**Who needs it and why**
- City building departments clean the windows and facades of schools, hospitals and offices. Today crews work from ropes or lifts.
- They want a remote-controlled multirotor drone that carries a hose up from a pump on the ground and sprays the wall ahead of it.

**Volume**
- 300 aircraft a year.

**Water**
- Supply up to 206 bar; jet of 12 litres a minute.
- Hoses and nozzles are tendered separately. The hose arrives with a G 3/8 swivel nut and 60° cone seal; nozzles have a G 1/4 female thread.
- The operator can shut the water off at the aircraft.

**Flight**
- Usual working height 60 m; lifting capacity 30 kg of filled hose.
- At most 40 kg with battery, without hose.
- At most 3.3 m across the propellers.
- Crews work above pavements, so if one motor stops, the aircraft must still come down under control.

**Rough use**
- A snagged hose may pull with 870 N. It must not tear the water fittings.
- The aircraft may drift against a flat wall and press with 100 N. The propellers must not touch.
- Spray and detergent reach every outside surface; the electronics must stay dry.

**Crew and depot**
- One person makes the aircraft compact for a van, and ready again, by hand and without tools. Nothing may swing loose on the road.
- Batteries are changed on site without tools, and can't go in the wrong way round.
- City workshops exchange a damaged rotor support with ordinary hand tools.

**Design reasoning**

**What the hose and the wall ask for**

I expect 32.6 kg empty, so 62.6 kg with the full hose: 614 N, or 102 N a rotor if there are six. The jet leaves at about 200 m/s, so 0.2 kg/s pushes back with 40 N. With 60 m of hose, about 12 kg, the aircraft leans 40/438, or 5° nose down, to hold its place. I therefore point the lance 3° nose up, which leaves the jet nearly level.

**Six rotors, one of them straight ahead**

Four rotors would fit the 3.3 m circle with larger propellers, but a quadcopter that loses one falls. Eight would survive that, yet two more arms with rotors add about 6 kg of the 7.4 kg I have left. Six remain. With one stopped and its opposite throttled back, four still lift 4 × 206 = 824 N against 614 N.

The motors stand on a circle of 1,014 mm radius with 36-inch propellers. Neighbouring tips clear by 100 mm, and the propellers span 2.94 m.

Two arms could flank the nose, but then two propellers face the wall and nothing carries the lance between them. With one arm ahead and the nose to the wall, only one propeller can touch it: the next pair ends 592 mm behind the guard's front. The nose arm also holds the lance.

**Motors**

Each rotor is driven directly by an outrunner of 6 N·m rated and 11 N·m peak torque, which gives 206 N. Torque follows thrust, so hovering with 30 kg of hose takes 11 × 102/206 = 5.5 N·m on average. With the empty aircraft balanced on its middle, the hose, 70 mm behind it, adds 294 × 0.07 / (3 × 1.014) = 7 N at the tail rotor, which then takes 5.8 N·m. That reaches the rating at about 34.6 kg empty, so my own mass limit is tighter than the brief's.

Two 6002 bearings carry each shaft; 206 N is small for them. At 3,500 rpm a blade pulls with 3,200 N on an 8 mm shoulder screw, which is 32 MPa in double shear. The stator sits on a turned carrier, and the speed controller sits in the finned, die-cast pod below it.

**A fold that carries thrust**

The side arms' motors are 686 mm from their joints, but the arms are only 595 mm above the ground, so they can't fold down. They fold sideways by 100°. The side joints are rolled by 15°, so that the front arms rise and the rear arms drop past each other.

Peak thrust puts 206 × 0.686 = 141 N·m on a side joint, of which the weight of arm and rotor takes back about 14. On the pivot alone the remaining 127 N·m would be 3.8 kN at each lug. Instead, the arm's sleeve lies in a 62 mm half-shell tongue, and a threaded collar wedges the two together. Seven turns free it. A spring plunger catches the folded arm.

Socket and sleeve are A380 die castings, 1,800 of each a year, machined only where they fit. With a 6.4 mm wall I estimate up to 145 MPa at the tongue's root against a yield of 159, which isn't enough above a pavement. The root therefore swells to 8.9 mm, for about 24 g a socket. Stress falls at least as fast as the wall grows, so at most 145 × 6.4/8.9 = 104 MPa is left, which must be tested. The arm tubes are carbon, 40 × 37 mm. At the sleeve's end thrust alone bends them with 120 N·m, or 71 MPa.

**Two housings on two rails**

Three arms meet in each end housing. Four identical halves of PA6-GF30 make both housings, so one open-and-shut mould serves 1,200 a year. Ribs and saddles hold the sockets; metal sleeves stop the bolts from crushing the nylon.

Two 30 × 40 × 1.5 mm aluminium box rails join the ends and leave the middle open for the battery. Three rotors at peak give 618 N × 0.578 m / 2 = 179 N·m a rail at the inner bay bolts, about 100 MPa at the holes. The landing loops are bent 20 mm tube, bonded and bolted into milled seats under the rails.

**Water way, hose and snag**

The hose meets a bulkhead inlet, then a bent feed tube, a hand valve and the lance. Their metal is stainless. The 14 × 1.5 mm tube sees 87 MPa at 206 bar.

Held only by its rear clamps, the lance would see 30 N × 1.32 m from a side knock: 238 MPa, beyond the yield of 304 steel. A hanger on the nose arm cuts the overhang to 0.62 m and the stress to 112 MPa. Its fork opens sideways, so the arm can fold away from the lance.

At full thrust the aircraft can pull 1,236 − 320 = 916 N, slightly more than the brief's 870 N, so I use 916 N. A mesh grip takes the pull into a 6 mm anchor plate, at 87 MPa, and past the fittings. The plate sits on two welded rack tubes. With their ends free to turn, these reach about 220 MPa at the bolt holes, against a yield near 240.

**Guard**

Three bent tubes and two springy rods stand 71 mm outside the blade tips. A push of 100 N at the upper rod bends one spoke with 14.5 N·m: 87 MPa, bearable even beside a weld. Rubber mounts under the pod keep the rotor's vibration out.

**Battery, leads and dry rooms**

The 7 kg, 51.8 V, 22 Ah pack stands 154 mm behind the middle, against the weight of lance and guard. It drops between sheet-metal guides onto a blind-mate connector. The bay is open to spray, so a foam frame on the tray surrounds the connector, and the seated pack squeezes it from 5 to 3 mm. The latch lets the pack rise by 1.25 mm at most, which still leaves 5 − 3 − 1.25 = 0.75 mm of squeeze. A tooth in the bay fits a groove on one side only, and a hand-drawn plunger locks it.

Two 35 mm² leads feed a board in the rear housing; a 16 mm² pair in the left rail feeds its twin in front. Each arm has a keyed power plug and its own throttle line, led through the hollow joint, with slack coiled in the tube. Slit rubber bungs seal the sockets. Gasketed plates and moulded lids close the housings, and breather drains let pressure out.

**How the pieces are made**

Hoods and lids are moulded in ASA, which stands sunlight. Plates, guides and the lance mount are cut by laser and bent where needed, since their outlines need no tools at 300 to 600 a year. Collars, shafts, bells and carriers are turned; yokes, seats and the hanger are milled. The power and hub boards are made to my layout; bearings, propeller blades, other electronics, valve, nozzle and plungers are bought.

**Building and mending**

Rails and sockets go into the lower halves, the upper halves close over them, and bolts pass through. Belly boards, battery bay, legs and the finished rack follow. Each arm arrives complete but for its propeller, passes its plugs through the socket and is pinned. Decks, lids, guard, hoods and propellers come last. To exchange an arm, the workshop removes a hood, lid and deck, unplugs the leads and draws the pivot screw.

**Check against the brief**

Guards for five of the propellers, the road straps, a wider nozzle orifice and a bow in the hose aren't in the model below yet. They hold up its release, as do the open mass and the tests.

- Mass: not shown. My 32.6 kg, against 40, is an estimate. By volume and bought weights the six arms with rotors make about 18 kg and the battery 7, which leaves 7.6 kg for everything else, probably too little. All pieces must be added up before release, then weighed; above 34.6 kg they must be lightened or the motors must grow.
- Width across propellers: met, 2.94 of 3.3 m.
- 30 kg of hose: to be tested. I calculate 5.8 of 6 N·m at the tail rotor, which holds only if the empty aircraft stays below 34.6 kg.
- One motor stopped: thrust suffices for a short descent, at 8.2 N·m a rotor and, with the hose behind the middle, up to 8.7 of 11 N·m; control and the motors' heat to be tested. The four left can't steer tilt and heading apart, so the flight controller must be set to let the heading go and hold the aircraft level, and the handbook must tell the crew to stop the pump at once, because the jet turns with the nose; the test must include the hose.
- Threads and shut-off: met; the inlet is G 3/8 male with a 60° seat, the lance ends in G 1/4 male, and the valve is turned by hand on the ground.
- Water pressure and flow: pressure met by calculation, 87 MPa in the tube against a yield near 205; the welds are to be pressure-tested. Flow missed at 60 m if the pump gives 206 bar: height takes 6 and friction in 60 m of 8 mm bore about 14, so the 1.2 mm nozzle, which passes 12 litres a minute at 200 bar, passes 11.6. It needs an orifice of about 1.22 mm.
- Snagged hose: to be tested. The grip should spare the fittings, but the hose has no slack above it and must be given a bow there; the rack tubes have little in hand, and they, the grip and the nylon clamps need a pull test.
- Wall contact: missed when the nose points more than about 35° away from the wall, since an unguarded propeller then touches first. The other five propellers need guards too, taken off by hand for the van. Five like the nose's would add about 5 × 0.64 = 3.2 kg, but they may add only 34.6 − 32.6 = 2 kg, and less because these five weigh down the tail and my mass estimate is probably low, so the guards must be lighter or the motors must grow. Nose-on it is to be tested: the guard holds 100 N and gives by about 20 mm, and the nozzle stands 49 mm behind its front. With a lance tube of 1,500 mm instead of 1,400 the nozzle would stand 51 mm ahead and touch first.
- Dry electronics: to be leak-tested, the battery's connector included. With the pack out that connector is bare, so packs are changed away from the spray.
- Nothing loose on the road: missed without straps, and to be tested with them. Plungers hold the folded arms, but the rotors have no lock and the lance loses its front support, so the aircraft needs eight red straps, which the model still lacks. Six tie the blades to their arm tubes. Two run from the lance's rubber sleeve to the front feet and bow the lance down by 10 mm, which takes 20 N. A bump of 2 g asks 2 × 8 = 16 N there, so they stay taut. All eight must be off before the motors start.
- Folding by hand: met with the hose left on, since its nut and grip need spanners. Blades are laid back first, and side arms fold before centre arms. The centre arms then lie across nose and tail, which with the guard makes the package about 1.76 m wide, too much for a small van, and the lance still reaches 1.5 m ahead of the middle. Whether that is compact enough stays open until the buyer names the van; for a small one, guard and lance must come off by hand.
- Battery change and keying: met; the pack lifts out once the plunger is drawn, and the wrong way round it lands on the tooth by at least 3.4 mm.
- Arm exchange with hand tools: met with hex keys, a screwdriver and a spanner; the thread-forming lid screws limit how often the nylon can be reopened.

Other weak spots: a pack lasts only about 10 minutes to empty with 60 m of hose, and 6 with the full load, so crews need several. So that none runs empty in the air, the power unit gives the flight controller the pack's voltage, and the landing starts with two minutes left, since 60 m down at 1 m/s takes one. That leaves at most 8 minutes of work, or 4 with the full load. Voltage sags under load, so the setting must be found by test with little hose; with more, the landing starts earlier. A side knock much above 30 N bends the lance. Five propellers are unguarded, which matters at inside corners. The joints have no damper, so arms must be led by hand.

design.py (build123d, millimetres) builds the pieces and their assembly, and ends with product, the parts list, where each made piece names the folder of its shop programs. Part 1 of 4:

FILE: design.py
"""Hose-fed facade cleaning hexacopter: six folding arms, two yellow hoods, an upright battery and a forward lance."""
import functools
import math

from build123d import *


def sin(angle):
    return math.sin(math.radians(angle))


def cos(angle):
    return math.cos(math.radians(angle))


def tan(angle):
    return math.tan(math.radians(angle))


# ---------------------------------------------------------------- layout: the nose points to -x
ARM_Z = 595  # arm axes above the skids
MOTOR_R = 1014  # the motors stand on a regular hexagon
SIDE_HEADING = 78  # a side arm against the fore-and-aft line
SIDE_WALL_Y = 184  # where it leaves its housing
NOSE_X = 448  # where a centre arm leaves its housing
SIDE_REACH = (MOTOR_R * sin(60) - SIDE_WALL_Y) / sin(SIDE_HEADING)  # housing wall to motor
CENTRE_REACH = MOTOR_R - NOSE_X
SIDE_WALL_X = MOTOR_R * cos(60) - SIDE_REACH * cos(SIDE_HEADING)
STAGGER = 15  # folded front arms rise and rear arms drop by this
FOLD_RANGE = 100
# nose, left front, left rear, tail, right rear, right front
BEARINGS = (180, 240, 300, 0, 60, 120)
HEADINGS = (180, 180 + SIDE_HEADING, 360 - SIDE_HEADING, 0, SIDE_HEADING, 180 - SIDE_HEADING)
ROLLS = (0, STAGGER, 180 + STAGGER, 0, -STAGGER, 180 - STAGGER)  # of each fold about its arm
BLADE_ANGLES = (85, 150, 168, 146, 37, 133)

# ---------------------------------------------------------------- screws
CLEAR = {3: 3.4, 4: 4.5, 5: 5.5, 6: 6.6, 8: 9}
PITCH = {3: 0.5, 4: 0.7, 5: 0.8, 6: 1, 8: 1.25}
CAP_HEAD = {3: (5.5, 2.5), 4: (7, 3), 5: (8.5, 4), 6: (10, 5), 8: (13, 6)}  # ISO 4762: head, key
LOCK_NUT = {4: (7, 3.2, 5), 5: (8, 4.7, 6.2), 6: (10, 5.2, 7)}
WASHER = {5: (5.3, 10, 1), 6: (6.4, 12, 1.6), 8: (8.4, 16, 1.6)}  # ISO 7089: bore, outside, thickness
LARGE_WASHER = {4: (4.3, 16, 1.2), 5: (5.3, 15, 1)}
SEALING_WASHER = (5.1, 10, 1)  # steel ring and rubber lip in one
SHOULDER_D, SHOULDER_THREAD, SHOULDER_NECK, SHOULDER_HEAD = 8, 11, (4.6, 2.6), (13, 5.5)  # ISO 7379 with an M6 end
TAPPER_D, TAPPER_PILOT, TAPPER_BOSS = 3.9, 3.2, 8.6  # thread-forming screw in nylon

# ---------------------------------------------------------------- end housings: two like halves at each end
SPLIT = 0.3  # each half stands off the arm plane, so that the bolts squeeze sockets and rails; sealant fills the seam
HOUSING_H, HOUSING_WALL, HOUSING_DRAFT = 32, 2.5, 1
HOUSING_X, HOUSING_Y, NOSE_HALF, FACET_HALF = 210, 185, 58, 44
HOUSING_PLAN = [(HOUSING_X, HOUSING_Y, 5),  # x, y, corner radius
                (SIDE_WALL_X - FACET_HALF * sin(SIDE_HEADING), SIDE_WALL_Y + FACET_HALF * cos(SIDE_HEADING), 60),
                (SIDE_WALL_X + FACET_HALF * sin(SIDE_HEADING), SIDE_WALL_Y - FACET_HALF * cos(SIDE_HEADING), 24),
                (NOSE_X, NOSE_HALF, 40)]
RIB, RIB_DRAFT, BOSS_D, BOLT_HOLE = 2.8, 0.7, 12.4, 5.4
CRADLE_RIBS, CRADLE_HALF = (18, 42, 66), 30  # saddles behind the wall; bolts beside the first and last
CRADLE_BOSS_D, CRADLE_SLEEVE_L = 14, 2 * HOUSING_H - 0.2  # the bolts squeeze the saddles by 0.2, then bear on their sleeves
CRADLE_PEG_D, CRADLE_PEG_HOLE, PEG_TOP, SIDE_PEG, CENTRE_PEG = 7, 7.1, 20, CRADLE_RIBS[1], CRADLE_RIBS[0]  # pegs clock the sockets
WINDOW_X, WINDOW_L, WINDOW_W, WINDOW_R = 292, 120, 168, 12
PLATE_MARGIN, PLATE_T, GASKET_T, GASKET_GAP = 16, 1.5, 3, 2  # the plates land on stops, with their foam squeezed by a third
PLATE_SCREWS = [(WINDOW_X + a * x, b * y) for x, y in (((WINDOW_L + PLATE_MARGIN) / 2, 48), (38, (WINDOW_W + PLATE_MARGIN) / 2)) for a in (-1, 1) for b in (-1, 1)]
PLATE_BOSS_H, PLATE_STOP_D, PLATE_PILOT_L, GASKET_HOLE = 13, 7.4, 13, 8
SPRUE_X = 374  # the sprue is cut off a pip as high as the stops
SEAM_BEAD = 2  # of sealant round each socket and rail, inside the wall
PLATE_SIZE = (WINDOW_L + 2 * PLATE_MARGIN, WINDOW_W + 2 * PLATE_MARGIN, WINDOW_R + PLATE_MARGIN / 2)  # length, width, corner radius
GASKET_OPENING = (WINDOW_L + 2, WINDOW_W + 4, WINDOW_R / 2)
HOOD_SCREWS = [(x, side * y) for x, y in ((280, 118), (404, 92)) for side in (-1, 1)]
DECK_Z = HOUSING_H + GASKET_GAP
LID_Z, LID_WALL, LID_FLANGE, LID_DRAFT, LID_R = DECK_Z + PLATE_T + GASKET_GAP, 2, 2.5, 2, 4  # a gasketed lid shuts the avionics in with the housing
LID_STEP, LID_TOP, LID_SLOPE, LID_BEND = (251.5, 45), 78, 45, 8  # it is low where it passes under the hood's arch: x, z

# ---------------------------------------------------------------- rails
RAIL_Y, RAIL_W, RAIL_H, RAIL_WALL, RAIL_R, RAIL_END = 165, 30, 40, 1.5, 2.5, 276
CRUSH_D, CRUSH_WALL, CRUSH_HOLE, CRUSH_L = 8, 1, 8.1, RAIL_H - RAIL_WALL  # sleeves keep the bolts from squashing rails and rack
LEG_X, SEAT_PITCH = 242, 40
RAIL_BOLTS = (LEG_X - SEAT_PITCH / 2, LEG_X + SEAT_PITCH / 2)
RAIL_BOLT_HOLE = 8.5  # a cradle sleeve passes housing and rail, so that each bolt clamps its leg seat on metal

# ---------------------------------------------------------------- hoods; heights from the arm plane
HOOD_WALL, HOOD_DRAFT, HOOD_HEM, HOOD_SHOULDER = 2.3, 3, -32, 13
HOOD_PLAN = [(236, 198, 21), (317, 202, 68), (409, 182, 33), (457, 60, 48)]  # x, y, corner radius
HOOD_CROWN = [(225, 96, 60), (290, 98, 57), (350, 91, 48), (410, 75, 38), (475, 46, 20)]  # x, height in the middle, at the edge
HOOD_SPAN = 210  # half the width over which the crown is given
BROW_FOOT, BROW_CREST, BROW_R = (246, 46), (292, 96), 620  # the sloping, hollow inner end
ARCH_HALF, ARCH_SPRING, ARCH_TOP, ARCH_X = 190, 39, 50, 268
NOTCH_R = 30
HOOD_BOSS_D, INSERT_D, INSERT_L, PIN_DRAFT = 10, 6, 8, 0.55

# ---------------------------------------------------------------- folds: x along the arm from the joint, y to the pivot
BARREL_L, BARREL_R, BARREL_FOOT, CAST_DRAFT = 24, 29.5, 28.5, 1  # the barrel swells from the housing to the tongue's root
SPIGOT_L, SPIGOT_R, SPIGOT_BORE, SOCKET_STEP = 70, 23, 20.4, 19
TONGUE_L, TONGUE_IN, TONGUE_TAPER, TONGUE_TIP = 62, 23.1, 12, 27.2
TONGUE_EDGE = [(0, 14, 12), (TONGUE_L, -4)]  # its cheeks rise past the arm's axis toward the joint, so that thrust doesn't twist the open shell
TONGUE_KNEE = BARREL_R - (TONGUE_L - TONGUE_TAPER) * tan(CAST_DRAFT)
TONGUE_ROOT = [(-8, 29.1), (0, 32), (12, 31.7), (40, 28.8)]  # x, radius: the wall swells to 8.9 where thrust bends the tongue most
PIVOT_Y, PIVOT_D, KNUCKLE_R, KNUCKLE_HALF = 38, SHOULDER_D, 8, 12
LUG_IN, LUG_OUT, LUG_R, LUG_ROOT, SPOT_D, FACE_STOCK = 13.05, 20, 9, 12, 14, 0.5  # lugs and knuckle are faced
LUG_CUT_Y, LUG_CUT_D = 74.5, 90  # the side cutter's sweep between the lugs
LOCK_R, LOCK_BOSS_D, LOCK_HOLE = 17, 11, 5.5  # a plunger in the upper lug drops into the sleeve when the arm is folded
RAMP_ANGLE, RAMP_T, RAMP_LOW = 55, 5, 6.5  # a ramp lifts its pin on the way
BUSH_D, BUSH_L, BUSH_FLANGE, BUSH_T = 10, 10, 15, 1
HEEL, HEEL_HALF, PAD_Y = (8, 13), 10, 30  # folded, the sleeve's heel lies on a pad between the lugs, from and to so far behind the joint
WEB_T, WEB_L, WEB_RIB_T, WEB_RIB_HALF = 6, 26, 5, KNUCKLE_HALF - 1  # three ribs box the knuckle in, on which the folded arm hangs
SLEEVE_START, SLEEVE_L, SLEEVE_BORE = 0.5, 104, 36.2
SLEEVE_PLAY = 0.1  # the cone, masked from the paint, bears at both ends of the tongue and keeps the arm's moment off the pivot
COLLAR_THREAD, COLLAR_PITCH, THREAD_START, RELIEF_D, RELIEF_L = 48, 2, 72, 45, 5
COLLAR_D, COLLAR_L, COLLAR_GRIP, COLLAR_NUT, COLLAR_TAIL = 61, 40, 26, 14, 53
COLLAR_X = TONGUE_L - TONGUE_TAPER
COLLAR_CONE, COLLAR_LEAD = 16, 2  # its cone is longer than the tongue's, to take up play and wear; a lead-in for the O-ring follows
COLLAR_FREE = 7  # turns until it is off the tongue
BRAKE_CORD, BRAKE_GAP = 3.5, 3.15  # an O-ring in the thread's relief, in silicone grease, keeps the collar from shaking loose
BUNG_X, BUNG_D, BUNG_T = -SOCKET_STEP, 47, 6  # seals the socket and grips the leads; it comes out through the folded joint
RIVET_X, RIVET_HOLE = 38, 4.9
CAST_STOCK = 0.6

# ---------------------------------------------------------------- arm tubes: ground carbon tube, bought cut and drilled
TUBE_D, TUBE_WALL, TUBE_START, TUBE_SHORT, BOND = 40, 1.5, 12, 50, 0.25
SIDE_TUBE_L = round(SIDE_REACH) - BARREL_L - TUBE_START - TUBE_SHORT
CENTRE_TUBE_L = CENTRE_REACH - BARREL_L - TUBE_START - TUBE_SHORT
AERIAL_X, AERIAL_L = 138, 60

# ---------------------------------------------------------------- motor pods: origin on the motor's axis, x outward
POD_R, POD_H, POD_WALL, POD_DECK, POD_SPLIT, POD_DRAFT = 52, 30, 2, 3.5, 0.4, 2
NECK_L, NECK_WALL, NECK_HALF = 102, 3, 33
UPPER_FLANGE, LOWER_FLANGE, EAR_R, EAR_PAD = 6.5, 5, 6, 0.3
POD_SCREWS = [(x, side * y) for x, y in ((-94, 27), (-58, 27), (38, 43)) for side in (-1, 1)]
POD_PEG_X, POD_PEG_D, POD_PEG_HOLE = -76, 5, 5.1  # keeps the pod from twisting
FIN_T, FIN_H, FIN_PITCH, FIN_L, FINS = 2.2, 6, 9, 70, 7
GUARD_SCREWS = [(a * 15, b * 37) for a in (-1, 1) for b in (-1, 1)]
LAMP_Z, LAMP_D, LAMP_PAD, LAMP_PAD_W = -16, 16, 53.5, 25
PHASE_GROMMET, PHASE_HOLE_D, PHASE_SPREAD = (39.5, 0), 14, 2.9
POD_DRAIN = (-40, 0)  # lets the sealed pod breathe
ESC_L, ESC_W, ESC_H = 68, 54, 17

# ---------------------------------------------------------------- motors: heights from the pod's top
MOTOR_PCD, PILOT_D, PILOT_H = 46, 36, 3
MOTOR_SCREWS = [(a * MOTOR_PCD / 2 * cos(45), b * MOTOR_PCD / 2 * sin(45)) for a in (-1, 1) for b in (-1, 1)]
CARRIER_D, CARRIER_SEAT, CARRIER_TOWER, CARRIER_H, CARRIER_WAIST = 59, 56, 36, 40, 29
VENT_D, VENT_PCD, DRAIN_W, DRAIN_H = 8, 45, 6, 2  # grooves in the foot lead air in and water out, over the pod's roof
BEARING_D, BEARING_W, SHAFT_D, BEARING_PRESS, JOURNAL_PLAY = 32, 9, 15, 0.01, 0.01  # ball bearing 6002
SPACER_BORE, SPACER_D, SPACER_L, SPACER_RIM, SPACER_RIM_W = 15.5, 20, CARRIER_H - 2 * BEARING_W, CARRIER_WAIST - 0.6, 2  # its rim centres it for the shaft
STATOR_D, STATOR_H, STATOR_Z, SLOTS, TOOTH_W, END_TURN = 100, 20, 12, 24, 4.6, 5.5
RING_D, RING_BORE, RING_Z, RING_TOP, MAGNETS, AIR_GAP = 110, 106, 4, 38, 28, 0.6
SHIM_T, SHAFT_SHORT = 1, 0.3  # the shaft slides in and ends short, so that its screw clamps inner rings, spacer and shim to the bell
BELL_FLOOR, BELL_PLATE, BELL_LIP, BELL_WALL = CARRIER_H + SHIM_T, 4, 4, 2
HUB_D, HUB_FOOT, HUB_TOP = 42, 50, 57
SPOKES, SPOKE_W, BELL_VENT_IN, BELL_VENT_OUT, BELL_VENT_R = 6, 9, 28, 47, 4
SHAFT_HEAD_D, SHAFT_HEAD_H, SHAFT_PRESS, SHAFT_TAP = 21, 3, 0.04, 13

# ---------------------------------------------------------------- propellers, 36 x 12 inch
PROP_R, BLADE_PIVOT, ROOT_R, ROOT_T, ROOT_L = 457, 30, 15, 12, 24
BLADE_SECTIONS = [(20, 27, 8.6, 0), (45, 36, 8.6, 9), (85, 62, 8.5, 20), (130, 76, 7.5, 17), (200, 72, 6.2, 12),  # from the pivot: x, chord, thickness, angle
                  (280, 60, 4.8, 9), (350, 47, 3.6, 7), (405, 34, 2.6, 6), (PROP_R - BLADE_PIVOT, 20, 1.6, 6)]
YOKE_T, YOKE_HALF, YOKE_END, YOKE_PLAY, STRAP_T = 6, 20, 13, 0.2, 6
THRUST_T, THRUST_D, BLADE_HOLE, YOKE_BORE = 1, 24, 8.1, 15
BLADE_SHOULDER = 25  # shorter than yoke and strap, so that its lock nut sets the blade's friction
YOKE_H, YOKE_CORNER, PILOT_DEPTH = YOKE_T + ROOT_T + 2 * THRUST_T, 3, SHAFT_HEAD_H + 0.3
YOKE_SCREWS = [(a * 8, b * 13.5) for a in (-1, 1) for b in (-1, 1)]

# ---------------------------------------------------------------- landing gear
LEG_D, LEG_WALL, LEG_BEND = 20, 1.5, 60
SEAT_W, SEAT_FLANGE, SEAT_H, SEAT_FLOOR, SEAT_R, SEAT_CROSS = 27, 10, 38, 4, 7, 25
SEAT_Z, SEAT_PLAY, SEAT_LEAD = ARM_Z - HOUSING_H, 0.4, 0.8  # the leg is bedded in epoxy, and bolted
SKID_D, SKID_L, SKID_X = 26, 90, 298  # a rubber sleeve on each foot
SPLAY_Z, KNEE_X, FOOT_Y, FOOT_Z = 445, 442, 272, SKID_D / 2
HUMP_FOOT, HUMP_X, HUMP_Z = 215, 140, 116
TEE_Z, TEE_ANGLE, RACK_Z, RACK_Y = 305, 55, 230, 87
RACK_W, RACK_H, RACK_WALL = 15, 20, 2  # box section
TEE_WALL, TEE_BACK, TEE_AHEAD, TEE_BRANCH, TEE_GAP, TEE_FLANGE, TEE_BOSS = 3, 20, 42, 52, 21, 4, 11.5
TEE_SCREWS = [(8, -17), (-7, 19), (35, 18)]
TEE_PEG, PEG_D, PEG_HOLE = 38, 4.5, 4.6  # pegs at the crossing, and so far along the branch, carry the hose's weight
RACK_TOP = RACK_Z + RACK_H / 2
COPE_TIP = 6  # a coped end stops this far from the cross tube's axis


def leg_at(z):
    """The point at height z on the splayed part of the right rear leg."""
    part = (SPLAY_Z - z) / (SPLAY_Z - FOOT_Z)
    return Vector(LEG_X + part * (KNEE_X - LEG_X), RAIL_Y + part * (FOOT_Y - RAIL_Y), z)


LOOP_HALF = [Vector(LEG_X, RAIL_Y, SEAT_Z - SEAT_FLOOR), leg_at(SPLAY_Z), leg_at(FOOT_Z), Vector(HUMP_FOOT, FOOT_Y, FOOT_Z), Vector(HUMP_X, leg_at(HUMP_Z).Y, HUMP_Z)]
LOOP_PATH = LOOP_HALF + [Vector(-p.X, p.Y, p.Z) for p in LOOP_HALF[::-1]]
LEG_WAY = (leg_at(FOOT_Z) - leg_at(SPLAY_Z)).normalized()
TEE_PLANE = Plane(leg_at(TEE_Z), x_dir=LEG_WAY, z_dir=Vector(0, 1, 0).cross(LEG_WAY))  # x down the leg, y inward
RISER_WAY = TEE_PLANE.x_dir * cos(TEE_ANGLE) + TEE_PLANE.y_dir * sin(TEE_ANGLE)
CROSS_HALF = [leg_at(TEE_Z) + RISER_WAY * TEE_GAP, leg_at(TEE_Z) + RISER_WAY * ((RACK_Z - TEE_Z) / RISER_WAY.Z)]
CROSS_PATH = CROSS_HALF + [Vector(p.X, -p.Y, p.Z) for p in CROSS_HALF[::-1]]
RACK_X = leg_at(RACK_Z).X

# ---------------------------------------------------------------- battery and bay
BATTERY_X, BATTERY_L, BATTERY_W, BATTERY_H, BATTERY_Z, BAY_PLAY = 154, 93, 168, 300, 345, 0.6
BAY_T, BAY_FRONT, BAY_REAR, BAY_Z = 3, 84, 209, ARM_Z + RAIL_H / 2
BAY_BOLTS = (98, 194)
SHEET_T, SHEET_R, WINDOW_CORNER = 2, 2, 8
GUIDE_H, GUIDE_Y = BAY_Z - BATTERY_Z, BATTERY_W / 2 + BAY_PLAY
GUIDE_FLANGE, GUIDE_TAB, GUIDE_TAB_W, GUIDE_SHORT = 15, 24, 80, 20
GUIDE_WINDOWS, GUIDE_WINDOW_W, GUIDE_BAR = 4, 62, 11
GUIDE_SCREWS = [(a * 28, 16) for a in (-1, 1)]
TRAY_T, SOCKET_L, SOCKET_W, SOCKET_H, SOCKET_PITCH, NOSE_PLUG = 3, 50, 76, 30, 62, (26, 44, 16)
FRAME_L, FRAME_W, FRAME_RIM, FRAME_H = 44, 90, 6, 3  # a foam frame keeps water from the connector; the pack squeezes it from 5 to this height
LATCH_L, LATCH_W, LATCH_FOOT, LATCH_POST, LATCH_T, LATCH_H, LATCH_Z, PLUNGER_D = 68, 22, 6, 22, 16, 23, 14, 10
LATCH_Y = BATTERY_W / 2 + 2
KEY_Y, KEY_W, KEY_DEPTH = 68, 8, 4  # a tooth in the bay runs in a groove of the pack, which so goes in one way round only
PLUNGER_THREAD, PLUNGER_TRAVEL, PLUNGER_PIN, FORK_TRAVEL = 17, 5, 5, 12  # index plungers M10x1
BATTERY_PLUNGER, FORK_PLUNGER, LOCK_PLUNGER = (PLUNGER_THREAD, 6, PLUNGER_TRAVEL, 21), (PLUNGER_THREAD, 14, FORK_TRAVEL, 21), (6.9, 10, PLUNGER_TRAVEL, 16)  # thread, hexagon, travel, knob
ANTENNA_AT, ANTENNA_D, ANTENNA_H, ANTENNA_STUD = (187, 127), 30, 130, 12

# ---------------------------------------------------------------- lance: s runs aft along it from the middle of the aircraft
LANCE_Z, LANCE_PITCH, LANCE_D, LANCE_WALL, LANCE_L = 352, 3, 14, 1.5, 1400  # the nozzle ends behind the guard's front; its tip takes 30 N from the side; a harder knock bends it
G14, G14_PITCH, G38, G38_PITCH = 13.157, 1.337, 16.662, 1.337  # ISO 228 pipe threads G 1/4 and G 3/8
SEAL_T, SEAL_ID, SEAL_WEB, SEAL_OD = 2.03, 13.74, 16.2, 20.57  # bonded seal G 1/4
SEAL_NECK, SEAL_NECK_L = 13.6, 1.8  # a neck under each shoulder centres it
VALVE_S, VALVE_L, VALVE_AF, VALVE_BORE, VALVE_DEEP = -30, 50, 24, 7, 11
END_AF, END_HEX, END_THREAD, END_SOCKET, END_SOCKET_D, WATER_BORE = 22, 8, 12, 10, 18, 7
NOZZLE_L, NOZZLE_HEX, NOZZLE_D, NOZZLE_TIP, ORIFICE, ORIFICE_L = 34, 14, 18, 12, 1.2, 4
INLET_X, FEED_BEND = 70, 35
INLET_AF, INLET_THREAD, INLET_NECK, INLET_TAIL = 25, 20, 14, 14
CONE_D, CONE_ANGLE = 13.5, 60  # the hose's seat to ISO 8434-6
ANCHOR_T, ANCHOR_W, ANCHOR_END = 6, 64, 12
GRIP_Y, GRIP_DROP, GRIP_L, GRIP_D, GRIP_STUD, GRIP_WIRE = 40, 76, 55, 17, 14, 3  # a mesh grip carries the hose, so that its coupling doesn't
HOSE_BEND = 100
CLAMP_S, CLAMP_W, CLAMP_T, CLAMP_H, CAP_H, CLAMP_PITCH, CLAMP_SPLIT = (-100, -185), 40, 14, 18, 11, 26, 0.4
MOUNT_FRONT, MOUNT_REAR, MOUNT_HALF, MOUNT_FOOT = -205, 15, 60, 99
MOUNT_BOLTS = (-185, -5)
MOUNT_WINDOWS, MOUNT_WINDOW, MOUNT_WINDOW_Z = (-160, -95, -30), (50, 56), 286
MOUNT_LIGHT = (-25, 56, 76)  # window in the top: s, length, width
HANGER_X, HANGER_T, HANGER_RING, HANGER_SHANK, HANGER_EAR, HANGER_SLIT = -885, 22, 23.5, (-15, 5), (8, 36), 2
HANGER_DROP = ARM_Z - (LANCE_Z - HANGER_X * tan(LANCE_PITCH))
FORK_SLOT, FORK_JAW, FORK_TIP, FORK_PIN_Y, HANGER_FILLET = 18.5, 7, 20, 11.2, 6  # the plunger's pin reaches past the lance's axis
LINER_D, LINER_L = 17, 40  # a rubber sleeve on the lance lies in the fork
HANGER_SCREW_Z = 30

# ---------------------------------------------------------------- guard of the nose propeller
GUARD_R, GUARD_FAN, GUARD_SPAN, GUARD_TOP = 535, 32, 88, 105
GUARD_D, GUARD_WALL, GUARD_BEND, GUARD_ROOT = 14, 1.5, 42, 45
BOW_D, BOW_HOLE, BOW_Z = 6, 6.2, (10, 92)  # springy rods, bonded through the spokes so that no weld softens them
GUARD_PLATE_T, GUARD_PLATE_R = 5, 100
ISOLATOR_D, ISOLATOR_PAD, ISOLATOR_NECK, ISOLATOR_BORE, ISOLATOR_RIM = 16, 4, 10, 6, 1  # on rubber the guard rocks at 9 Hz, far below the rotor's 30 to 58
ISOLATOR_SQUEEZE = 0.5  # of each pad, so that none lifts under the guard's overhang
ISOLATOR_H = GUARD_PLATE_T + 2 * (ISOLATOR_PAD - ISOLATOR_SQUEEZE)
GUARD_PLATE_Z = -POD_H - FIN_H - ISOLATOR_RIM - (ISOLATOR_H + GUARD_PLATE_T) / 2
GUARD_Z = GUARD_PLATE_Z - GUARD_D / 2

# ---------------------------------------------------------------- boards and avionics, placed as in the rear housing
POWER_L, POWER_W, POWER_T, BOARD_CORNER, STANDOFF_H = 104, 124, 3.8, 3, 12
POWER_HOLES = [(a * 45, b * 55) for a in (-1, 1) for b in (-1, 1)]
POWER_Z = -DECK_Z - PLATE_T + STANDOFF_H
PLUG_L, PLUG_W, PLUG_H, PLUG_PITCH, PLUG_HOLE = 44, 24, 12, 12, 4.5  # mated pair with 7 mm contacts
POWER_PLUGS = [(POWER_L / 2, 0, 0), (26, POWER_W / 2, 90), (26, -POWER_W / 2, -90)]  # mouth and direction
PLUG_PADS = [[tuple((Location((x, y), angle) * Pos(4 - PLUG_L, side * PLUG_PITCH / 2)).position)[:2] for side in (1, -1)] for x, y, angle in POWER_PLUGS]  # plus, minus
# one board serves both ends: the front one leaves its battery pads empty, and each uses the link pads on the aircraft's left
BATTERY_PADS, BATTERY_HOLE = [(-38, 20), (-38, -20)], CLEAR[8]
LINK_PADS, LINK_HOLE = [[(-20, side * 42), (2, side * 42)] for side in (-1, 1)], 8
LINK_POST_D, LINK_POST_H, LUG_ANGLES = 12, 10, (68, 83)  # the link's lugs point at the gap beside the hood's boss
RING_LUG_W, RING_LUG_T, RING_LUG_L, RING_LUG_TUBE = 12, 2, 24, 7.5  # ring terminal for 16 mm2 and M6
FEED_PADS = [(-14, -14), (-20, -14)]
HUB_X, HUB_L, HUB_W, HUB_T = 330, 38, 84, 1.6
HUB_HOLES = [(a * 14.5, b * 37.5) for a in (-1, 1) for b in (-1, 1)]
HUB_PORTS = {"controller": (-12, -18.75, 10), "sensor": (-12, 6.75, 4), "radio": (-12, 23.75, 4), "link": (12, -22.5, 7),  # x, y, pins
             **{f"arm {n}": (12, 6 + 11.5 * (n - 2), 3) for n in (1, 2, 3)}, "power": (12, 28, 2)}
HUB_Z = DECK_Z + STANDOFF_H
DECK_GROMMETS, GROMMET_HOLE, GROMMET_BORE, GROMMET_LIP = [(HUB_X, side * 64) for side in (-1, 1)], 25, 19, 2  # open, so that plugs pass
SENSOR_GROMMET, SENSOR_HOLE, ANTENNA_HOLE = (262, 73), 20, 10
TERMINAL_D, TERMINAL_HOLE, TERMINAL_AF, TERMINAL_H, TERMINAL_THREAD, TERMINAL_TAP, TERMINAL_NUT = 20, 20.2, 25, 45, 8, 14, (26, 6)  # panel connector M20
BREATHER_D, BREATHER_HOLE, BREATHER_THREAD, BREATHER_NUT = 12, 12.2, 8, (17, 5)  # breather drain M12
ARM_LEAD, PHASE_LEAD, BUS_LEAD, TRUNK_LEAD, THIN_LEAD, LINK_LEAD, MAIN_LEAD, HOSE_D = 5.5, 4, 3.5, 4.5, 2, 8.5, 12, 14
ARM_LEADS = [(ARM_LEAD, 8), (ARM_LEAD, -8), (BUS_LEAD, 0)]  # plus, minus and throttle in a socket: diameter, y
SENSOR_LEADS = [(BUS_LEAD, 3, -3), (BUS_LEAD, -3, -3), (THIN_LEAD, -3, 3), (THIN_LEAD, 3, 3)]  # radar, camera and aerials in their grommet: diameter, x, y
PHASE_LEADS = [(PHASE_LEAD, PHASE_SPREAD * cos(a), PHASE_SPREAD * sin(a)) for a in (-120, 0, 120)]
COIL_R, COIL_PITCH, COIL_TURNS = 16.7, 90, 3  # the slack in each tube: 100 mm, of which folding takes 75
CONTROLLER_AT, CONTROLLER = (285, 0), (46, 62, 15)
MODULE_AT, MODULE = (284, 62), (48, 34, 13)
PUCK_X, PUCK_D, PUCK_H = 289, 40, 10
BRACKET_X, BRACKET_BACK, BRACKET_W, BRACKET_H = 322, 292, 124, 48  # under the rack's front end, where radar and camera look out below lance and guard
BRACKET_EAR = 20
RADAR_Y, RADAR, CAMERA_Y, CAMERA, SENSOR_Z, SENSOR_LEAD = -22, (16, 72, 36), 40, (22, 32, 32), -28, 9
RADAR_PITCH, CAMERA_PITCH = 56, 22

UP, DOWN = (Align.CENTER, Align.CENTER, Align.MIN), (Align.CENTER, Align.CENTER, Align.MAX)
CRADLES = [(Location((NOSE_X, 0, 0)), CENTRE_PEG),
           *[(Location((SIDE_WALL_X, side * SIDE_WALL_Y, 0), side * SIDE_HEADING), SIDE_PEG) for side in (1, -1)]]
CRADLE_BOLTS = [tuple((place * Pos(-depth, side * CRADLE_HALF)).position)[:2] for place, _ in CRADLES for depth in CRADLE_RIBS[::2] for side in (-1, 1)]


# ================================================================ sketches and features that many pieces share
def downward(z):
    return Plane((0, 0, z), x_dir=(1, 0, 0), z_dir=(0, 0, -1))


def outline(points, plane=Plane.XY):
    """A polygon of (x, y) or (x, y, corner radius)."""
    clockwise = sum(a[0] * b[1] - b[0] * a[1] for a, b in zip(points, [*points[1:], points[0]])) < 0
    with BuildSketch(plane) as sketch:
        Polygon(*[p[:2] for p in (points[::-1] if clockwise else points)], align=None)
        for x, y, radius in (p for p in points if len(p) > 2):
            fillet(sketch.vertices().sort_by_distance((x, y, 0))[0], radius)
    return sketch.sketch


def both_sides(half):
    return [(x, -y, *rest) for x, y, *rest in half] + half[::-1]


def turn(points):
    """Revolves a half section of (radius, z) about z."""
    revolve(outline(points, Plane.XZ), Axis.Z)


def hole(d, at, along, depth):
    with Locations(Plane(at, z_dir=along)):
        Cylinder(d / 2, depth, align=UP, mode=Mode.SUBTRACT)


def holes(d, places, z, depth):
    for x, y in places:
        hole(d, (x, y, z), (0, 0, 1), depth)


def tapped(d, at, along, depth):
    """A blind thread, with its core hole three pitches deeper."""
    core = d - PITCH[d]
    hole(d, at, along, depth)
    hole(core, at, along, depth + 3 * PITCH[d])
    with Locations(Plane(at, z_dir=along).offset(depth + 3 * PITCH[d])):
        Cone(core / 2, 0, core / 2 / tan(70), align=UP, mode=Mode.SUBTRACT)


def post(d, places, z, height, draft, mode=Mode.ADD):
    """Drafted bosses or pins of diameter d at z; a negative height hangs them down."""
    with Locations(*[Location((x, y, z), (180 * (height < 0), 0, 0)) for x, y in places]):
        Cone(d / 2, d / 2 - abs(height) * tan(draft), abs(height), align=UP, mode=mode)


def rib(a, b, thick, z, height, draft):
    """A drafted rib from a to b; a negative height hangs it down."""
    a, b = Vector(*a, z), Vector(*b, z)
    with BuildSketch(Plane((a + b) / 2, x_dir=b - a, z_dir=(0, 0, math.copysign(1, height)))) as foot:
        Rectangle((b - a).length, thick)
    extrude(foot.sketch, abs(height), taper=draft)


def folded(points, plane):
    """The section of bent sheet along its middle line."""
    with BuildSketch(plane) as section:
        with BuildLine():
            FilletPolyline(*points, radius=SHEET_R + SHEET_T / 2)
        trace(line_width=SHEET_T)
    return section.sketch


def bent(path, radius, d, wall=0):
    """Tube or rod along a path with rounded corners."""
    with BuildLine() as axis:
        FilletPolyline(*path, radius=radius)
    with BuildSketch(Plane(path[0], z_dir=Vector(path[1]) - Vector(path[0]))) as section:
        Circle(d / 2)
        if wall:
            Circle(d / 2 - wall, mode=Mode.SUBTRACT)
    sweep(section.sketch, axis.wire())


def hexagon(flats, z, height, mode=Mode.ADD):
    with BuildSketch(Plane.XY.offset(z)) as section:
        RegularPolygon(flats / 2, 6, major_radius=False)
    extrude(section.sketch, height, mode=mode)


# ================================================================ body
def housing_skin(inset=0):
    with BuildPart() as skin:
        with BuildSketch(downward(-SPLIT)):
            add(outline(both_sides(HOUSING_PLAN)))
            if inset:
                offset(amount=-inset)
        extrude(amount=HOUSING_H - SPLIT - inset)
        draft(skin.faces().filter_by(Plane.XY, reverse=True), downward(-SPLIT), HOUSING_DRAFT)
    return skin.part


@functools.cache
def housing_outside():
    """The skin with the stops of the cover plate and their blind pilot holes."""
    with BuildPart() as outside:
        add(housing_skin())
        post(PLATE_STOP_D, PLATE_SCREWS + [(SPRUE_X, 0)], -HOUSING_H, -GASKET_GAP, HOUSING_DRAFT)
        post(TAPPER_PILOT + 0.1, PLATE_SCREWS, -DECK_Z, PLATE_PILOT_L, PIN_DRAFT, Mode.SUBTRACT)
    return outside.part


@functools.cache
def make_housing_half():
    floor = HOUSING_WALL - HOUSING_H
    deep = -floor - SPLIT
    with BuildPart() as half:
        add(housing_outside())
        add(housing_skin(HOUSING_WALL), mode=Mode.SUBTRACT)
        # a ladder of ribs under each arm socket
        for place, _ in CRADLES:
            at = lambda depth, y: tuple((place * Pos(-depth, y)).position)[:2]
            for depth in CRADLE_RIBS:
                rib(at(depth, -CRADLE_HALF), at(depth, CRADLE_HALF), RIB, floor, deep, RIB_DRAFT)
            for y in (-CRADLE_HALF, CRADLE_HALF):
                rib(at(HOUSING_WALL / 2, y), at(CRADLE_RIBS[-1], y), RIB, floor, deep, RIB_DRAFT)
        # ribs that tie the rails, the hood's bosses and the arm cradles together
        for side in (-1, 1):
            inner, outer = [(x, y) for x, y in HOOD_SCREWS if y * side > 0]
            for x in RAIL_BOLTS:
                flank = HOUSING_Y + (x - HOUSING_X) * (HOUSING_PLAN[1][1] - HOUSING_Y) / (HOUSING_PLAN[1][0] - HOUSING_X)
                rib((x, inner[1]), (x, side * (flank - HOUSING_WALL / 2)), RIB, floor, deep, RIB_DRAFT)
            rib((HOUSING_X + HOUSING_WALL / 2, inner[1]), inner, RIB, floor, deep, RIB_DRAFT)
            for bolt in sorted(CRADLE_BOLTS, key=lambda p: math.dist(p, outer))[:3]:
                rib(bolt, outer, RIB, floor, deep, RIB_DRAFT)
        rail_bolts = [(x, side * RAIL_Y) for x in RAIL_BOLTS for side in (-1, 1)]
        post(CRADLE_BOSS_D, CRADLE_BOLTS + rail_bolts, floor, deep, RIB_DRAFT)
        post(BOSS_D, HOOD_SCREWS, floor, -floor, RIB_DRAFT)
        post(TAPPER_BOSS, PLATE_SCREWS, floor, PLATE_BOSS_H - HOUSING_WALL, RIB_DRAFT)
        # saddles with their pegs
        for place, peg in CRADLES:
            hole(2 * SPIGOT_R, (place * Pos(1, 0)).position, -place.x_axis.direction, SPIGOT_L + 1)
            post(CRADLE_PEG_D, [tuple((place * Pos(-peg, 0)).position)[:2]], floor, -floor - PEG_TOP, RIB_DRAFT)
        # rail seats
        for side in (-1, 1):
            y, low, high = side * RAIL_Y, RAIL_W / 2 + 0.1, RAIL_W / 2 + 0.1 + RAIL_H / 2 * tan(HOUSING_DRAFT)
            extrude(outline([(y - low, -RAIL_H / 2), (y + low, -RAIL_H / 2), (y + high, 0), (y - high, 0)], Plane.YZ.offset(HOUSING_X - 1)), RAIL_END - HOUSING_X, mode=Mode.SUBTRACT)
        # window, bolt holes and pilot holes
        with BuildSketch(downward(floor)):
            with Locations((WINDOW_X, 0)):
                RectangleRounded(WINDOW_L, WINDOW_W, WINDOW_R)
        extrude(amount=HOUSING_WALL + 1, taper=HOUSING_DRAFT, mode=Mode.SUBTRACT)
        post(CRUSH_HOLE, CRADLE_BOLTS + rail_bolts, -HOUSING_H, HOUSING_H, -RIB_DRAFT, Mode.SUBTRACT)
        post(BOLT_HOLE, HOOD_SCREWS, -HOUSING_H, HOUSING_H, -RIB_DRAFT, Mode.SUBTRACT)
        post(TAPPER_PILOT + 0.1, PLATE_SCREWS, -DECK_Z, PLATE_PILOT_L, PIN_DRAFT, Mode.SUBTRACT)
    return half.part


def make_cradle_sleeve():
    return make_ring(CRUSH_D - 2 * CRUSH_WALL, CRUSH_D, CRADLE_SLEEVE_L)


def make_seam_seal():
    """Sealant between the rims of two halves, and round the sockets, their bolts and the rails."""
    wall, reach = housing_skin() - housing_skin(HOUSING_WALL), HOUSING_WALL + SEAM_BEAD
    with BuildPart() as seal:
        with BuildSketch():
            add(outline(both_sides(HOUSING_PLAN)))
            add(offset(outline(both_sides(HOUSING_PLAN)), -HOUSING_WALL, mode=Mode.PRIVATE), mode=Mode.SUBTRACT)
            with Locations(*[place * Pos(-CRADLE_RIBS[-1], side * CRADLE_HALF) for place, _ in CRADLES for side in (-1, 1)]):
                Rectangle(CRADLE_RIBS[-1] - HOUSING_WALL / 2, SEAM_BEAD, align=(Align.MIN, Align.CENTER))
            with Locations(*CRADLE_BOLTS):
                Circle(CRUSH_HOLE / 2 + SEAM_BEAD)
                Circle(CRUSH_HOLE / 2, mode=Mode.SUBTRACT)
        extrude(amount=SPLIT, both=True)
        for place, _ in CRADLES:
            with Locations(place * Pos(-reach, 0) * Rot(0, 90, 0)):
                Cylinder(SPIGOT_R + SEAM_BEAD, reach - 1, align=UP)
            hole(2 * SPIGOT_R, (place * Pos(1, 0)).position, -place.x_axis.direction, 2 * reach)
        for side in (-1, 1):
            with Locations((HOUSING_X + 1, side * RAIL_Y, 0)):
                Box(reach - 1, RAIL_W + 2 * SEAM_BEAD, RAIL_H + 2 * SEAM_BEAD, align=(Align.MIN, Align.CENTER, Align.CENTER))
            with BuildSketch(Plane.YZ.offset(HOUSING_X)):
                with Locations((side * RAIL_Y, 0)):
                    RectangleRounded(RAIL_W, RAIL_H, RAIL_R)
            extrude(amount=2 * reach, both=True, mode=Mode.SUBTRACT)
        add([wall, wall.rotate(Axis.X, 180)], mode=Mode.SUBTRACT)
    return seal.part


@functools.cache
def hood_skin(wall=0):
    """The hood's outside, or with a wall the room in it."""
    hem = HOOD_HEM - 2 * bool(wall)
    with BuildPart() as crown:
        for x, top, edge in HOOD_CROWN:
            top, edge = top - wall, edge - wall / cos(20)
            with BuildSketch(Plane.YZ.offset(x)):
                with BuildLine():
                    ThreePointArc((-HOOD_SPAN, edge), (0, top), (HOOD_SPAN, edge))
                    Polyline((HOOD_SPAN, edge), (HOOD_SPAN, 2 * hem), (-HOOD_SPAN, 2 * hem), (-HOOD_SPAN, edge))
                make_face()
        loft()
    with BuildPart() as skin:
        with BuildSketch(Plane.XY.offset(hem)):
            add(outline(both_sides(HOOD_PLAN)))
            if wall:
                offset(amount=-wall + (HOOD_HEM - hem) * tan(HOOD_DRAFT))
        extrude(amount=HOOD_CROWN[1][1] - 2 * hem, taper=HOOD_DRAFT)
        add(crown.part, mode=Mode.INTERSECT)
        fillet(skin.faces().sort_by(Axis.Z)[-1].edges(), HOOD_SHOULDER - wall)
        lean = (BROW_CREST[0] - BROW_FOOT[0]) / (BROW_CREST[1] - BROW_FOOT[1])
        radius = lambda z: BROW_R + (z - BROW_FOOT[1]) * lean + wall * math.hypot(1, lean)
        with Locations((BROW_FOOT[0] - BROW_R, 0, 0)):
            Cone(radius(0), radius(120), 120, align=UP, rotation=(0, 0, 180), mode=Mode.SUBTRACT)
    return skin.part


@functools.cache
def hood_openings():
    """The arch over the housing and the three notches for the arms."""
    low = HOOD_HEM - 6
    with BuildPart() as openings:
        with BuildSketch(Plane.YZ.offset(HOUSING_X)):
            with BuildLine():
                ThreePointArc((-ARCH_HALF + 2, ARCH_SPRING), (0, ARCH_TOP), (ARCH_HALF - 2, ARCH_SPRING))
                Polyline((ARCH_HALF - 2, ARCH_SPRING), (ARCH_HALF + 2, low), (-ARCH_HALF - 2, low), (-ARCH_HALF + 2, ARCH_SPRING))
            make_face()
        extrude(amount=ARCH_X - HOUSING_X)
        for place, _ in CRADLES:
            with BuildSketch(Plane(place * Plane.YZ.offset(-6).location)):
                y, z = NOTCH_R * cos(HOOD_DRAFT), NOTCH_R * sin(HOOD_DRAFT)
                foot = y + (z - low) * tan(HOOD_DRAFT)
                with BuildLine():
                    ThreePointArc((-y, z), (0, NOTCH_R), (y, z))
                    Polyline((y, z), (foot, low), (-foot, low), (-y, z))
                make_face()
            extrude(amount=BARREL_L)
    return openings.part


@functools.cache
def hood_bosses():
    """Four tubes that stand on the housing and take the inserts."""
    tall = HOOD_CROWN[1][1] - HOUSING_H
    with BuildPart() as bosses:
        post(HOOD_BOSS_D, HOOD_SCREWS, HOUSING_H, tall, -PIN_DRAFT)
        post(INSERT_D - 0.1, HOOD_SCREWS, HOUSING_H + INSERT_L, tall, PIN_DRAFT, Mode.SUBTRACT)
        holes(INSERT_D, HOOD_SCREWS, HOUSING_H, INSERT_L + 1)
        add(hood_skin(HOOD_WALL / 2), mode=Mode.INTERSECT)
    return bosses.part


@functools.cache
def make_hood():
    with BuildPart() as hood:
        add(hood_skin())
        add(hood_skin(HOOD_WALL), mode=Mode.SUBTRACT)
        add(hood_openings(), mode=Mode.SUBTRACT)
        add(hood_bosses())
    return hood.part


RAIL_HOLES = [(x, 0) for x in BAY_BOLTS]
RAIL_END_HOLES = [(side * x, 0) for side in (-1, 1) for x in RAIL_BOLTS]


def box_tube(width, height, wall, end, places):
    """Box section along x; at each place a crush sleeve drops through the top wall."""
    with BuildSketch(Plane.YZ) as section:
        RectangleRounded(width, height, RAIL_R)
        RectangleRounded(width - 2 * wall, height - 2 * wall, RAIL_R - wall, mode=Mode.SUBTRACT)
    extrude(section.sketch, end, both=True)
    holes(CLEAR[5], places, -height / 2, height)
    holes(CRUSH_HOLE, places, 0, height)


def make_rail():
    with BuildPart() as rail:
        box_tube(RAIL_W, RAIL_H, RAIL_WALL, RAIL_END, RAIL_HOLES)
        holes(RAIL_BOLT_HOLE, RAIL_END_HOLES, -RAIL_H / 2, RAIL_H)
    return rail.part


def make_rail_sleeve():
    return make_ring(CRUSH_D - 2 * CRUSH_WALL, CRUSH_D, CRUSH_L)


def cover_plate(thick, openings):
    """A plate over a housing's window, with round openings (d, places)."""
    with BuildPart() as plate:
        with BuildSketch():
            with Locations((WINDOW_X, 0)):
                RectangleRounded(*PLATE_SIZE)
        extrude(amount=thick)
        for d, places in [(CLEAR[4], PLATE_SCREWS), *openings]:
            holes(d, places, 0, thick)
    return plate.part


STANDOFF_D = 4.2
POWER_STANDOFFS = [(WINDOW_X + x, y) for x, y in POWER_HOLES]
HUB_STANDOFFS = [(HUB_X + x, y) for x, y in HUB_HOLES]
BATTERY_TERMINALS = [(WINDOW_X + x, y) for x, y in BATTERY_PADS]
BREATHER_AT = (WINDOW_X, 0)


def make_deck_plate():
    return cover_plate(PLATE_T, [(STANDOFF_D, HUB_STANDOFFS), (GROMMET_HOLE, DECK_GROMMETS)])


def make_front_belly_plate():
    return cover_plate(PLATE_T, [(STANDOFF_D, POWER_STANDOFFS), (BREATHER_HOLE, [BREATHER_AT]), (SENSOR_HOLE, [SENSOR_GROMMET])])


def make_rear_belly_plate():
    return cover_plate(PLATE_T, [(STANDOFF_D, POWER_STANDOFFS), (BREATHER_HOLE, [BREATHER_AT]), (ANTENNA_HOLE, [SENSOR_GROMMET]), (TERMINAL_HOLE, BATTERY_TERMINALS)])


def make_gasket():
    with BuildPart() as gasket:
        add(cover_plate(GASKET_T, [(GASKET_HOLE, PLATE_SCREWS)]))
        with BuildSketch():
            with Locations((WINDOW_X, 0)):
                RectangleRounded(*GASKET_OPENING)
        extrude(amount=GASKET_T, mode=Mode.SUBTRACT)
    return gasket.part


@functools.cache
def lid_dome(wall=0):
    """The lid's outside, or with a wall the room in it."""
    (x, z), grow, far = LID_STEP, LID_WALL - wall, WINDOW_X + WINDOW_L
    x, z, top = x + wall * tan(LID_SLOPE / 2), z - wall, LID_TOP - wall
    with BuildPart() as dome:
        with BuildSketch(Plane.XY.offset(LID_Z)):
            with Locations((WINDOW_X, 0)):
                RectangleRounded(WINDOW_L + 2 * grow, WINDOW_W + 2 * grow, WINDOW_R + grow)
        extrude(amount=LID_TOP, taper=LID_DRAFT)
        side = [(HOUSING_X, LID_Z), (HOUSING_X, z), (x, z, LID_BEND + wall), (x + (top - z) / tan(LID_SLOPE), top, LID_BEND - wall), (far, top), (far, LID_Z)]
        extrude(outline(side, Plane.XZ), WINDOW_W, both=True, mode=Mode.INTERSECT)
        fillet(dome.edges().group_by(Axis.Z)[-1].sort_by(Axis.X)[-1], LID_R - wall)
    return dome.part


@functools.cache
def lid_outside():
    with BuildPart() as outside:
        with BuildSketch(Plane.XY.offset(LID_Z)):
            with Locations((WINDOW_X, 0)):
                RectangleRounded(*PLATE_SIZE)
        extrude(amount=LID_FLANGE, taper=LID_DRAFT)
        add(lid_dome())
    return outside.part


def make_avionics_lid():
    """Its stops land on the deck plate, and the same screws hold both."""
    with BuildPart() as lid:
        add(lid_outside())
        add(lid_dome(LID_WALL), mode=Mode.SUBTRACT)
        post(PLATE_STOP_D, PLATE_SCREWS, LID_Z, -GASKET_GAP, LID_DRAFT)
        post(CLEAR[4], PLATE_SCREWS, LID_Z + LID_FLANGE, -LID_FLANGE - GASKET_GAP, -PIN_DRAFT, Mode.SUBTRACT)
    return lid.part


def bare_board(length, width, thick, places, *terminals):
    with BuildPart() as board:
        Box(length, width, thick, align=UP)
        fillet(board.edges().filter_by(Axis.Z), BOARD_CORNER)
        for d, pads in ((3.2, places), *terminals):
            holes(d, pads, 0, thick)
    return board.part


def make_power_board():
    return bare_board(POWER_L, POWER_W, POWER_T, POWER_HOLES, (BATTERY_HOLE, BATTERY_PADS), (LINK_HOLE, sum(LINK_PADS, [])), (PLUG_HOLE, sum(PLUG_PADS, [])))


def make_hub_board():
    return bare_board(HUB_L, HUB_W, HUB_T, HUB_HOLES)


BRACKET_BOLT_X = BRACKET_BACK + BRACKET_EAR / 2
BRACKET_BOLTS = [(BRACKET_BOLT_X, side * RACK_Y) for side in (-1, 1)]
SENSOR_SCREWS = [middle + side * pitch / 2 for middle, pitch in ((RADAR_Y, RADAR_PITCH), (CAMERA_Y, CAMERA_PITCH)) for side in (-1, 1)]


def bracket_ears():
    with BuildSketch() as ears:
        with Locations((BRACKET_BOLT_X, 0)):
            SlotCenterToCenter(2 * RACK_Y, BRACKET_EAR, rotation=90)
    return ears.sketch


def make_sensor_bracket():
    """It hangs from z = 0."""
    face = BRACKET_X - SHEET_T / 2
    with BuildPart() as bracket:
        extrude(folded([(BRACKET_BACK, -SHEET_T / 2), (face, -SHEET_T / 2), (face, -BRACKET_H)], Plane.XZ), BRACKET_W / 2, both=True)
        extrude(bracket_ears(), -SHEET_T)
        holes(CLEAR[5], BRACKET_BOLTS, -SHEET_T, SHEET_T)
        for d, y in [(CLEAR[3], y) for y in SENSOR_SCREWS] + [(SENSOR_LEAD, RADAR_Y), (SENSOR_LEAD, CAMERA_Y)]:
            hole(d, (BRACKET_X, y, SENSOR_Z), (-1, 0, 0), SHEET_T)
    return bracket.part


# ================================================================ folds
SPIGOT_END = -BARREL_L - SPIGOT_L
SPIGOT_SECTION = [(SPIGOT_END, SPIGOT_R - 0.6), (SPIGOT_END + 0.6, SPIGOT_R), (-BARREL_L, SPIGOT_R)]
SOCKET_PEG_HOLES = [(-BARREL_L - CENTRE_PEG, 0), *[(-BARREL_L - SIDE_PEG, roll) for roll in (-STAGGER, STAGGER)]]  # x, angle from the pivot's direction
LUG_HOLES = [(0, PIVOT_Y), (0, PIVOT_Y + LOCK_R)]  # pivot, plunger
UNFOLDED = Location((0, PIVOT_Y), -FOLD_RANGE) * Pos(0, -PIVOT_Y)  # where on the open sleeve a place of the folded one lies
LOCK_AT = tuple((UNFOLDED * Pos(*LUG_HOLES[1])).position)[:2]


def tongue_inside(x):
    return TONGUE_IN + x * tan(CAST_DRAFT)

@functools.cache
def socket_casting():
    """Drawn from the die along the arm, parted at the joint."""
    lean = tan(CAST_DRAFT)
    spigot, inner, outer = SPIGOT_R + CAST_STOCK, LUG_IN - FACE_STOCK, LUG_OUT + FACE_STOCK
    with BuildPart() as lugs:
        for side in (-1, 1):
            for way in (-1, 1):
                with BuildSketch(Plane((0, PIVOT_Y, side * (inner + outer) / 2), x_dir=(0, 1, 0), z_dir=(way, 0, 0))):
                    Rectangle(2 * BARREL_R, outer - inner)
                extrude(amount=LUG_ROOT + 1, taper=CAST_DRAFT)
        with BuildSketch():
            with Locations((0, PIVOT_Y + LOCK_R / 2)):
                SlotCenterToCenter(LOCK_R, 2 * LUG_R, rotation=90)
            Polygon((0, PIVOT_Y), (-LUG_R, PIVOT_Y), (-LUG_ROOT, SPIGOT_BORE - 4), (0, SPIGOT_BORE - 4), align=None)
        extrude(amount=BARREL_R, both=True, mode=Mode.INTERSECT)
        with BuildSketch(Plane((0, PAD_Y - 4, 0), x_dir=(0, 1, 0), z_dir=(-1, 0, 0))):  # the heel's pad
            Rectangle(8, 2 * HEEL_HALF)
        extrude(amount=HEEL[1], taper=CAST_DRAFT)
        hole(2 * TONGUE_IN + 2, (1, 0, 0), (-1, 0, 0), BARREL_L)
    with BuildPart() as socket:
        revolve(outline([(SPIGOT_END, SPIGOT_BORE), (SPIGOT_END, spigot), (-BARREL_L, spigot + SPIGOT_L * lean), (-BARREL_L, BARREL_FOOT), *TONGUE_ROOT,
                         (COLLAR_X, TONGUE_KNEE), (TONGUE_L, TONGUE_TIP), (TONGUE_L, tongue_inside(TONGUE_L)), (-SOCKET_STEP, tongue_inside(-SOCKET_STEP)),
                         (-SOCKET_STEP, SPIGOT_BORE + (SPIGOT_END + SOCKET_STEP) * lean)]), Axis.X)
        # beyond the joint only the side away from the pivot is left: the tongue, whose cheeks are flat inside to let the sleeve swing out
        extrude(outline([*TONGUE_EDGE, (TONGUE_L, PIVOT_Y), (0, PIVOT_Y)]), PIVOT_Y, both=True, mode=Mode.SUBTRACT)
        extrude(outline(both_sides([(x, tongue_inside(x)) for x in (0, TONGUE_L)]), Plane.XZ), -PIVOT_Y, mode=Mode.SUBTRACT)
        add(lugs.part)
    return socket.part


def make_fold_socket():
    with BuildPart() as socket:
        add(socket_casting())
        revolve(outline([*SPIGOT_SECTION, (-BARREL_L, BARREL_R), (SPIGOT_END, BARREL_R)]), Axis.X, mode=Mode.SUBTRACT)
        holes(LUG_CUT_D, [(0, LUG_CUT_Y)], -LUG_IN, 2 * LUG_IN)
        for d, (x, y) in zip((PIVOT_D, PLUNGER_D), LUG_HOLES):
            holes(d, [(x, y)], -BARREL_R, 2 * BARREL_R)
            for side in (-1, 1):
                hole(SPOT_D, (x, y, side * LUG_OUT), (0, 0, side), 2)
        for x, roll in SOCKET_PEG_HOLES:
            way = Vector(0, sin(roll), cos(roll))
            hole(CRADLE_PEG_HOLE, Vector(x, 0, 0) - way * BARREL_R, way, 2 * BARREL_R)
    return socket.part


def sleeve_outside(x):
    return tongue_inside(x) - SLEEVE_PLAY


SLEEVE_CORE = (TUBE_D + BOND) / 2 - CAST_STOCK  # the cast bore at the mouth
KNUCKLE_CORE, KNUCKLE_SPOT = BUSH_D - 1, 2 * KNUCKLE_R + 1
RAMP_END = (LOCK_R * cos(RAMP_ANGLE), PIVOT_Y + LOCK_R * sin(RAMP_ANGLE))


@functools.cache
def sleeve_casting():
    """Drawn from the die along the pivot, with a slide in each end."""
    thread = COLLAR_THREAD / 2 + CAST_STOCK
    end = SLEEVE_L + CAST_STOCK
    sole = [tuple((UNFOLDED * Pos(-x, PAD_Y - x * tan(CAST_DRAFT))).position)[:2] for x in HEEL]
    root, run, knuckle = SLEEVE_BORE / 2 + 3, Vector(RAMP_END) - Vector(LOCK_AT), KNUCKLE_HALF + FACE_STOCK
    with BuildPart() as ramp:
        for way in (1, -1):
            rib(LOCK_AT, RAMP_END, RAMP_T, 0, way * KNUCKLE_HALF, POD_DRAFT)
        slope = both_sides([(0, KNUCKLE_HALF), (LOCK_BOSS_D / 2, KNUCKLE_HALF), (run.length, RAMP_LOW)])
        extrude(outline(slope, Plane(LOCK_AT, x_dir=run, z_dir=(run.Y, -run.X, 0))), RAMP_T, both=True, mode=Mode.INTERSECT)
    with BuildPart() as sleeve:
        revolve(outline([(SLEEVE_START, SLEEVE_BORE / 2), (SLEEVE_START, sleeve_outside(SLEEVE_START)), (TONGUE_L, sleeve_outside(TONGUE_L)), (THREAD_START - RELIEF_L, thread), (end, thread), (end, SLEEVE_CORE),
                         (TUBE_START, SLEEVE_CORE - (end - TUBE_START) * tan(CAST_DRAFT))]), Axis.X)
        # the knuckle, its web, the heel that ends the fold, the ribs round the web, and the plunger's boss with its ramp
        shoulder = (KNUCKLE_R * cos(40), PIVOT_Y + KNUCKLE_R * sin(40) - 1)
        web = [(2, root), (WEB_L, root), LOCK_AT, tuple(Vector(LOCK_AT) + 0.9 * run)[:2], (2, PIVOT_Y)]
        heel = [shoulder, (sole[1][0] + 3, sole[1][1]), *sole[::-1], (1 - KNUCKLE_R, PIVOT_Y)]
        ribs = [((2, PIVOT_Y - 3), (5, root - 2)), ((6, PIVOT_Y - 1), LOCK_AT), (LOCK_AT, (WEB_L - 3, root - 2))]
        for way in (1, -1):
            post(2 * KNUCKLE_R, [(0, PIVOT_Y)], 0, way * knuckle, POD_DRAFT)
            post(LOCK_BOSS_D, [LOCK_AT], 0, way * KNUCKLE_HALF, POD_DRAFT)
            for plan, half, lean in ((web, WEB_T / 2, POD_DRAFT), (heel, HEEL_HALF, CAST_DRAFT)):
                extrude(outline([(x, way * y) for x, y in plan], Plane.XY if way > 0 else downward(0)), half, taper=lean)
            for a, b in ribs:
                rib(a, b, WEB_RIB_T, 0, way * WEB_RIB_HALF, POD_DRAFT)
        add(ramp.part)
        for way in (1, -1):
            for d, at in ((KNUCKLE_CORE - 0.8, (0, PIVOT_Y)), (LOCK_HOLE - 1.5, LOCK_AT)):
                post(d, [at], 0, way * knuckle, -POD_DRAFT, Mode.SUBTRACT)
    return sleeve.part


def make_fold_sleeve():
    thread, relief, bore = COLLAR_THREAD / 2, RELIEF_D / 2, (TUBE_D + BOND) / 2
    with BuildPart() as sleeve:
        add(sleeve_casting())
        revolve(outline([(THREAD_START - RELIEF_L, BARREL_R), (THREAD_START - RELIEF_L, relief), (THREAD_START, relief), (THREAD_START, thread), (SLEEVE_L - 1.5, thread), (SLEEVE_L, relief),
                         (SLEEVE_L, bore + 0.5), (SLEEVE_L - 0.5, bore), (TUBE_START, bore), (TUBE_START, 0), (SLEEVE_L + 2, 0), (SLEEVE_L + 2, BARREL_R)]), Axis.X, mode=Mode.SUBTRACT)
        for side in (-1, 1):
            hole(KNUCKLE_SPOT, (0, PIVOT_Y, side * KNUCKLE_HALF), (0, 0, side), 2)
        for d, at in ((BUSH_D, (0, PIVOT_Y)), (LOCK_HOLE, LOCK_AT)):
            holes(d, [at], -KNUCKLE_HALF, 2 * KNUCKLE_HALF)
        hole(RIVET_HOLE, (RIVET_X, 0, 0), (0, 1, 0), BARREL_R)
    return sleeve.part


# half sections (radius, z) of turned pieces run from a free end inward
COLLAR_CLEAR = RELIEF_D / 2 + BRAKE_GAP
COLLAR_OUTSIDE = [(COLLAR_D / 2 - 0.5, 0), (COLLAR_D / 2, 0.5), (COLLAR_D / 2, COLLAR_GRIP), (COLLAR_TAIL / 2, COLLAR_L)]
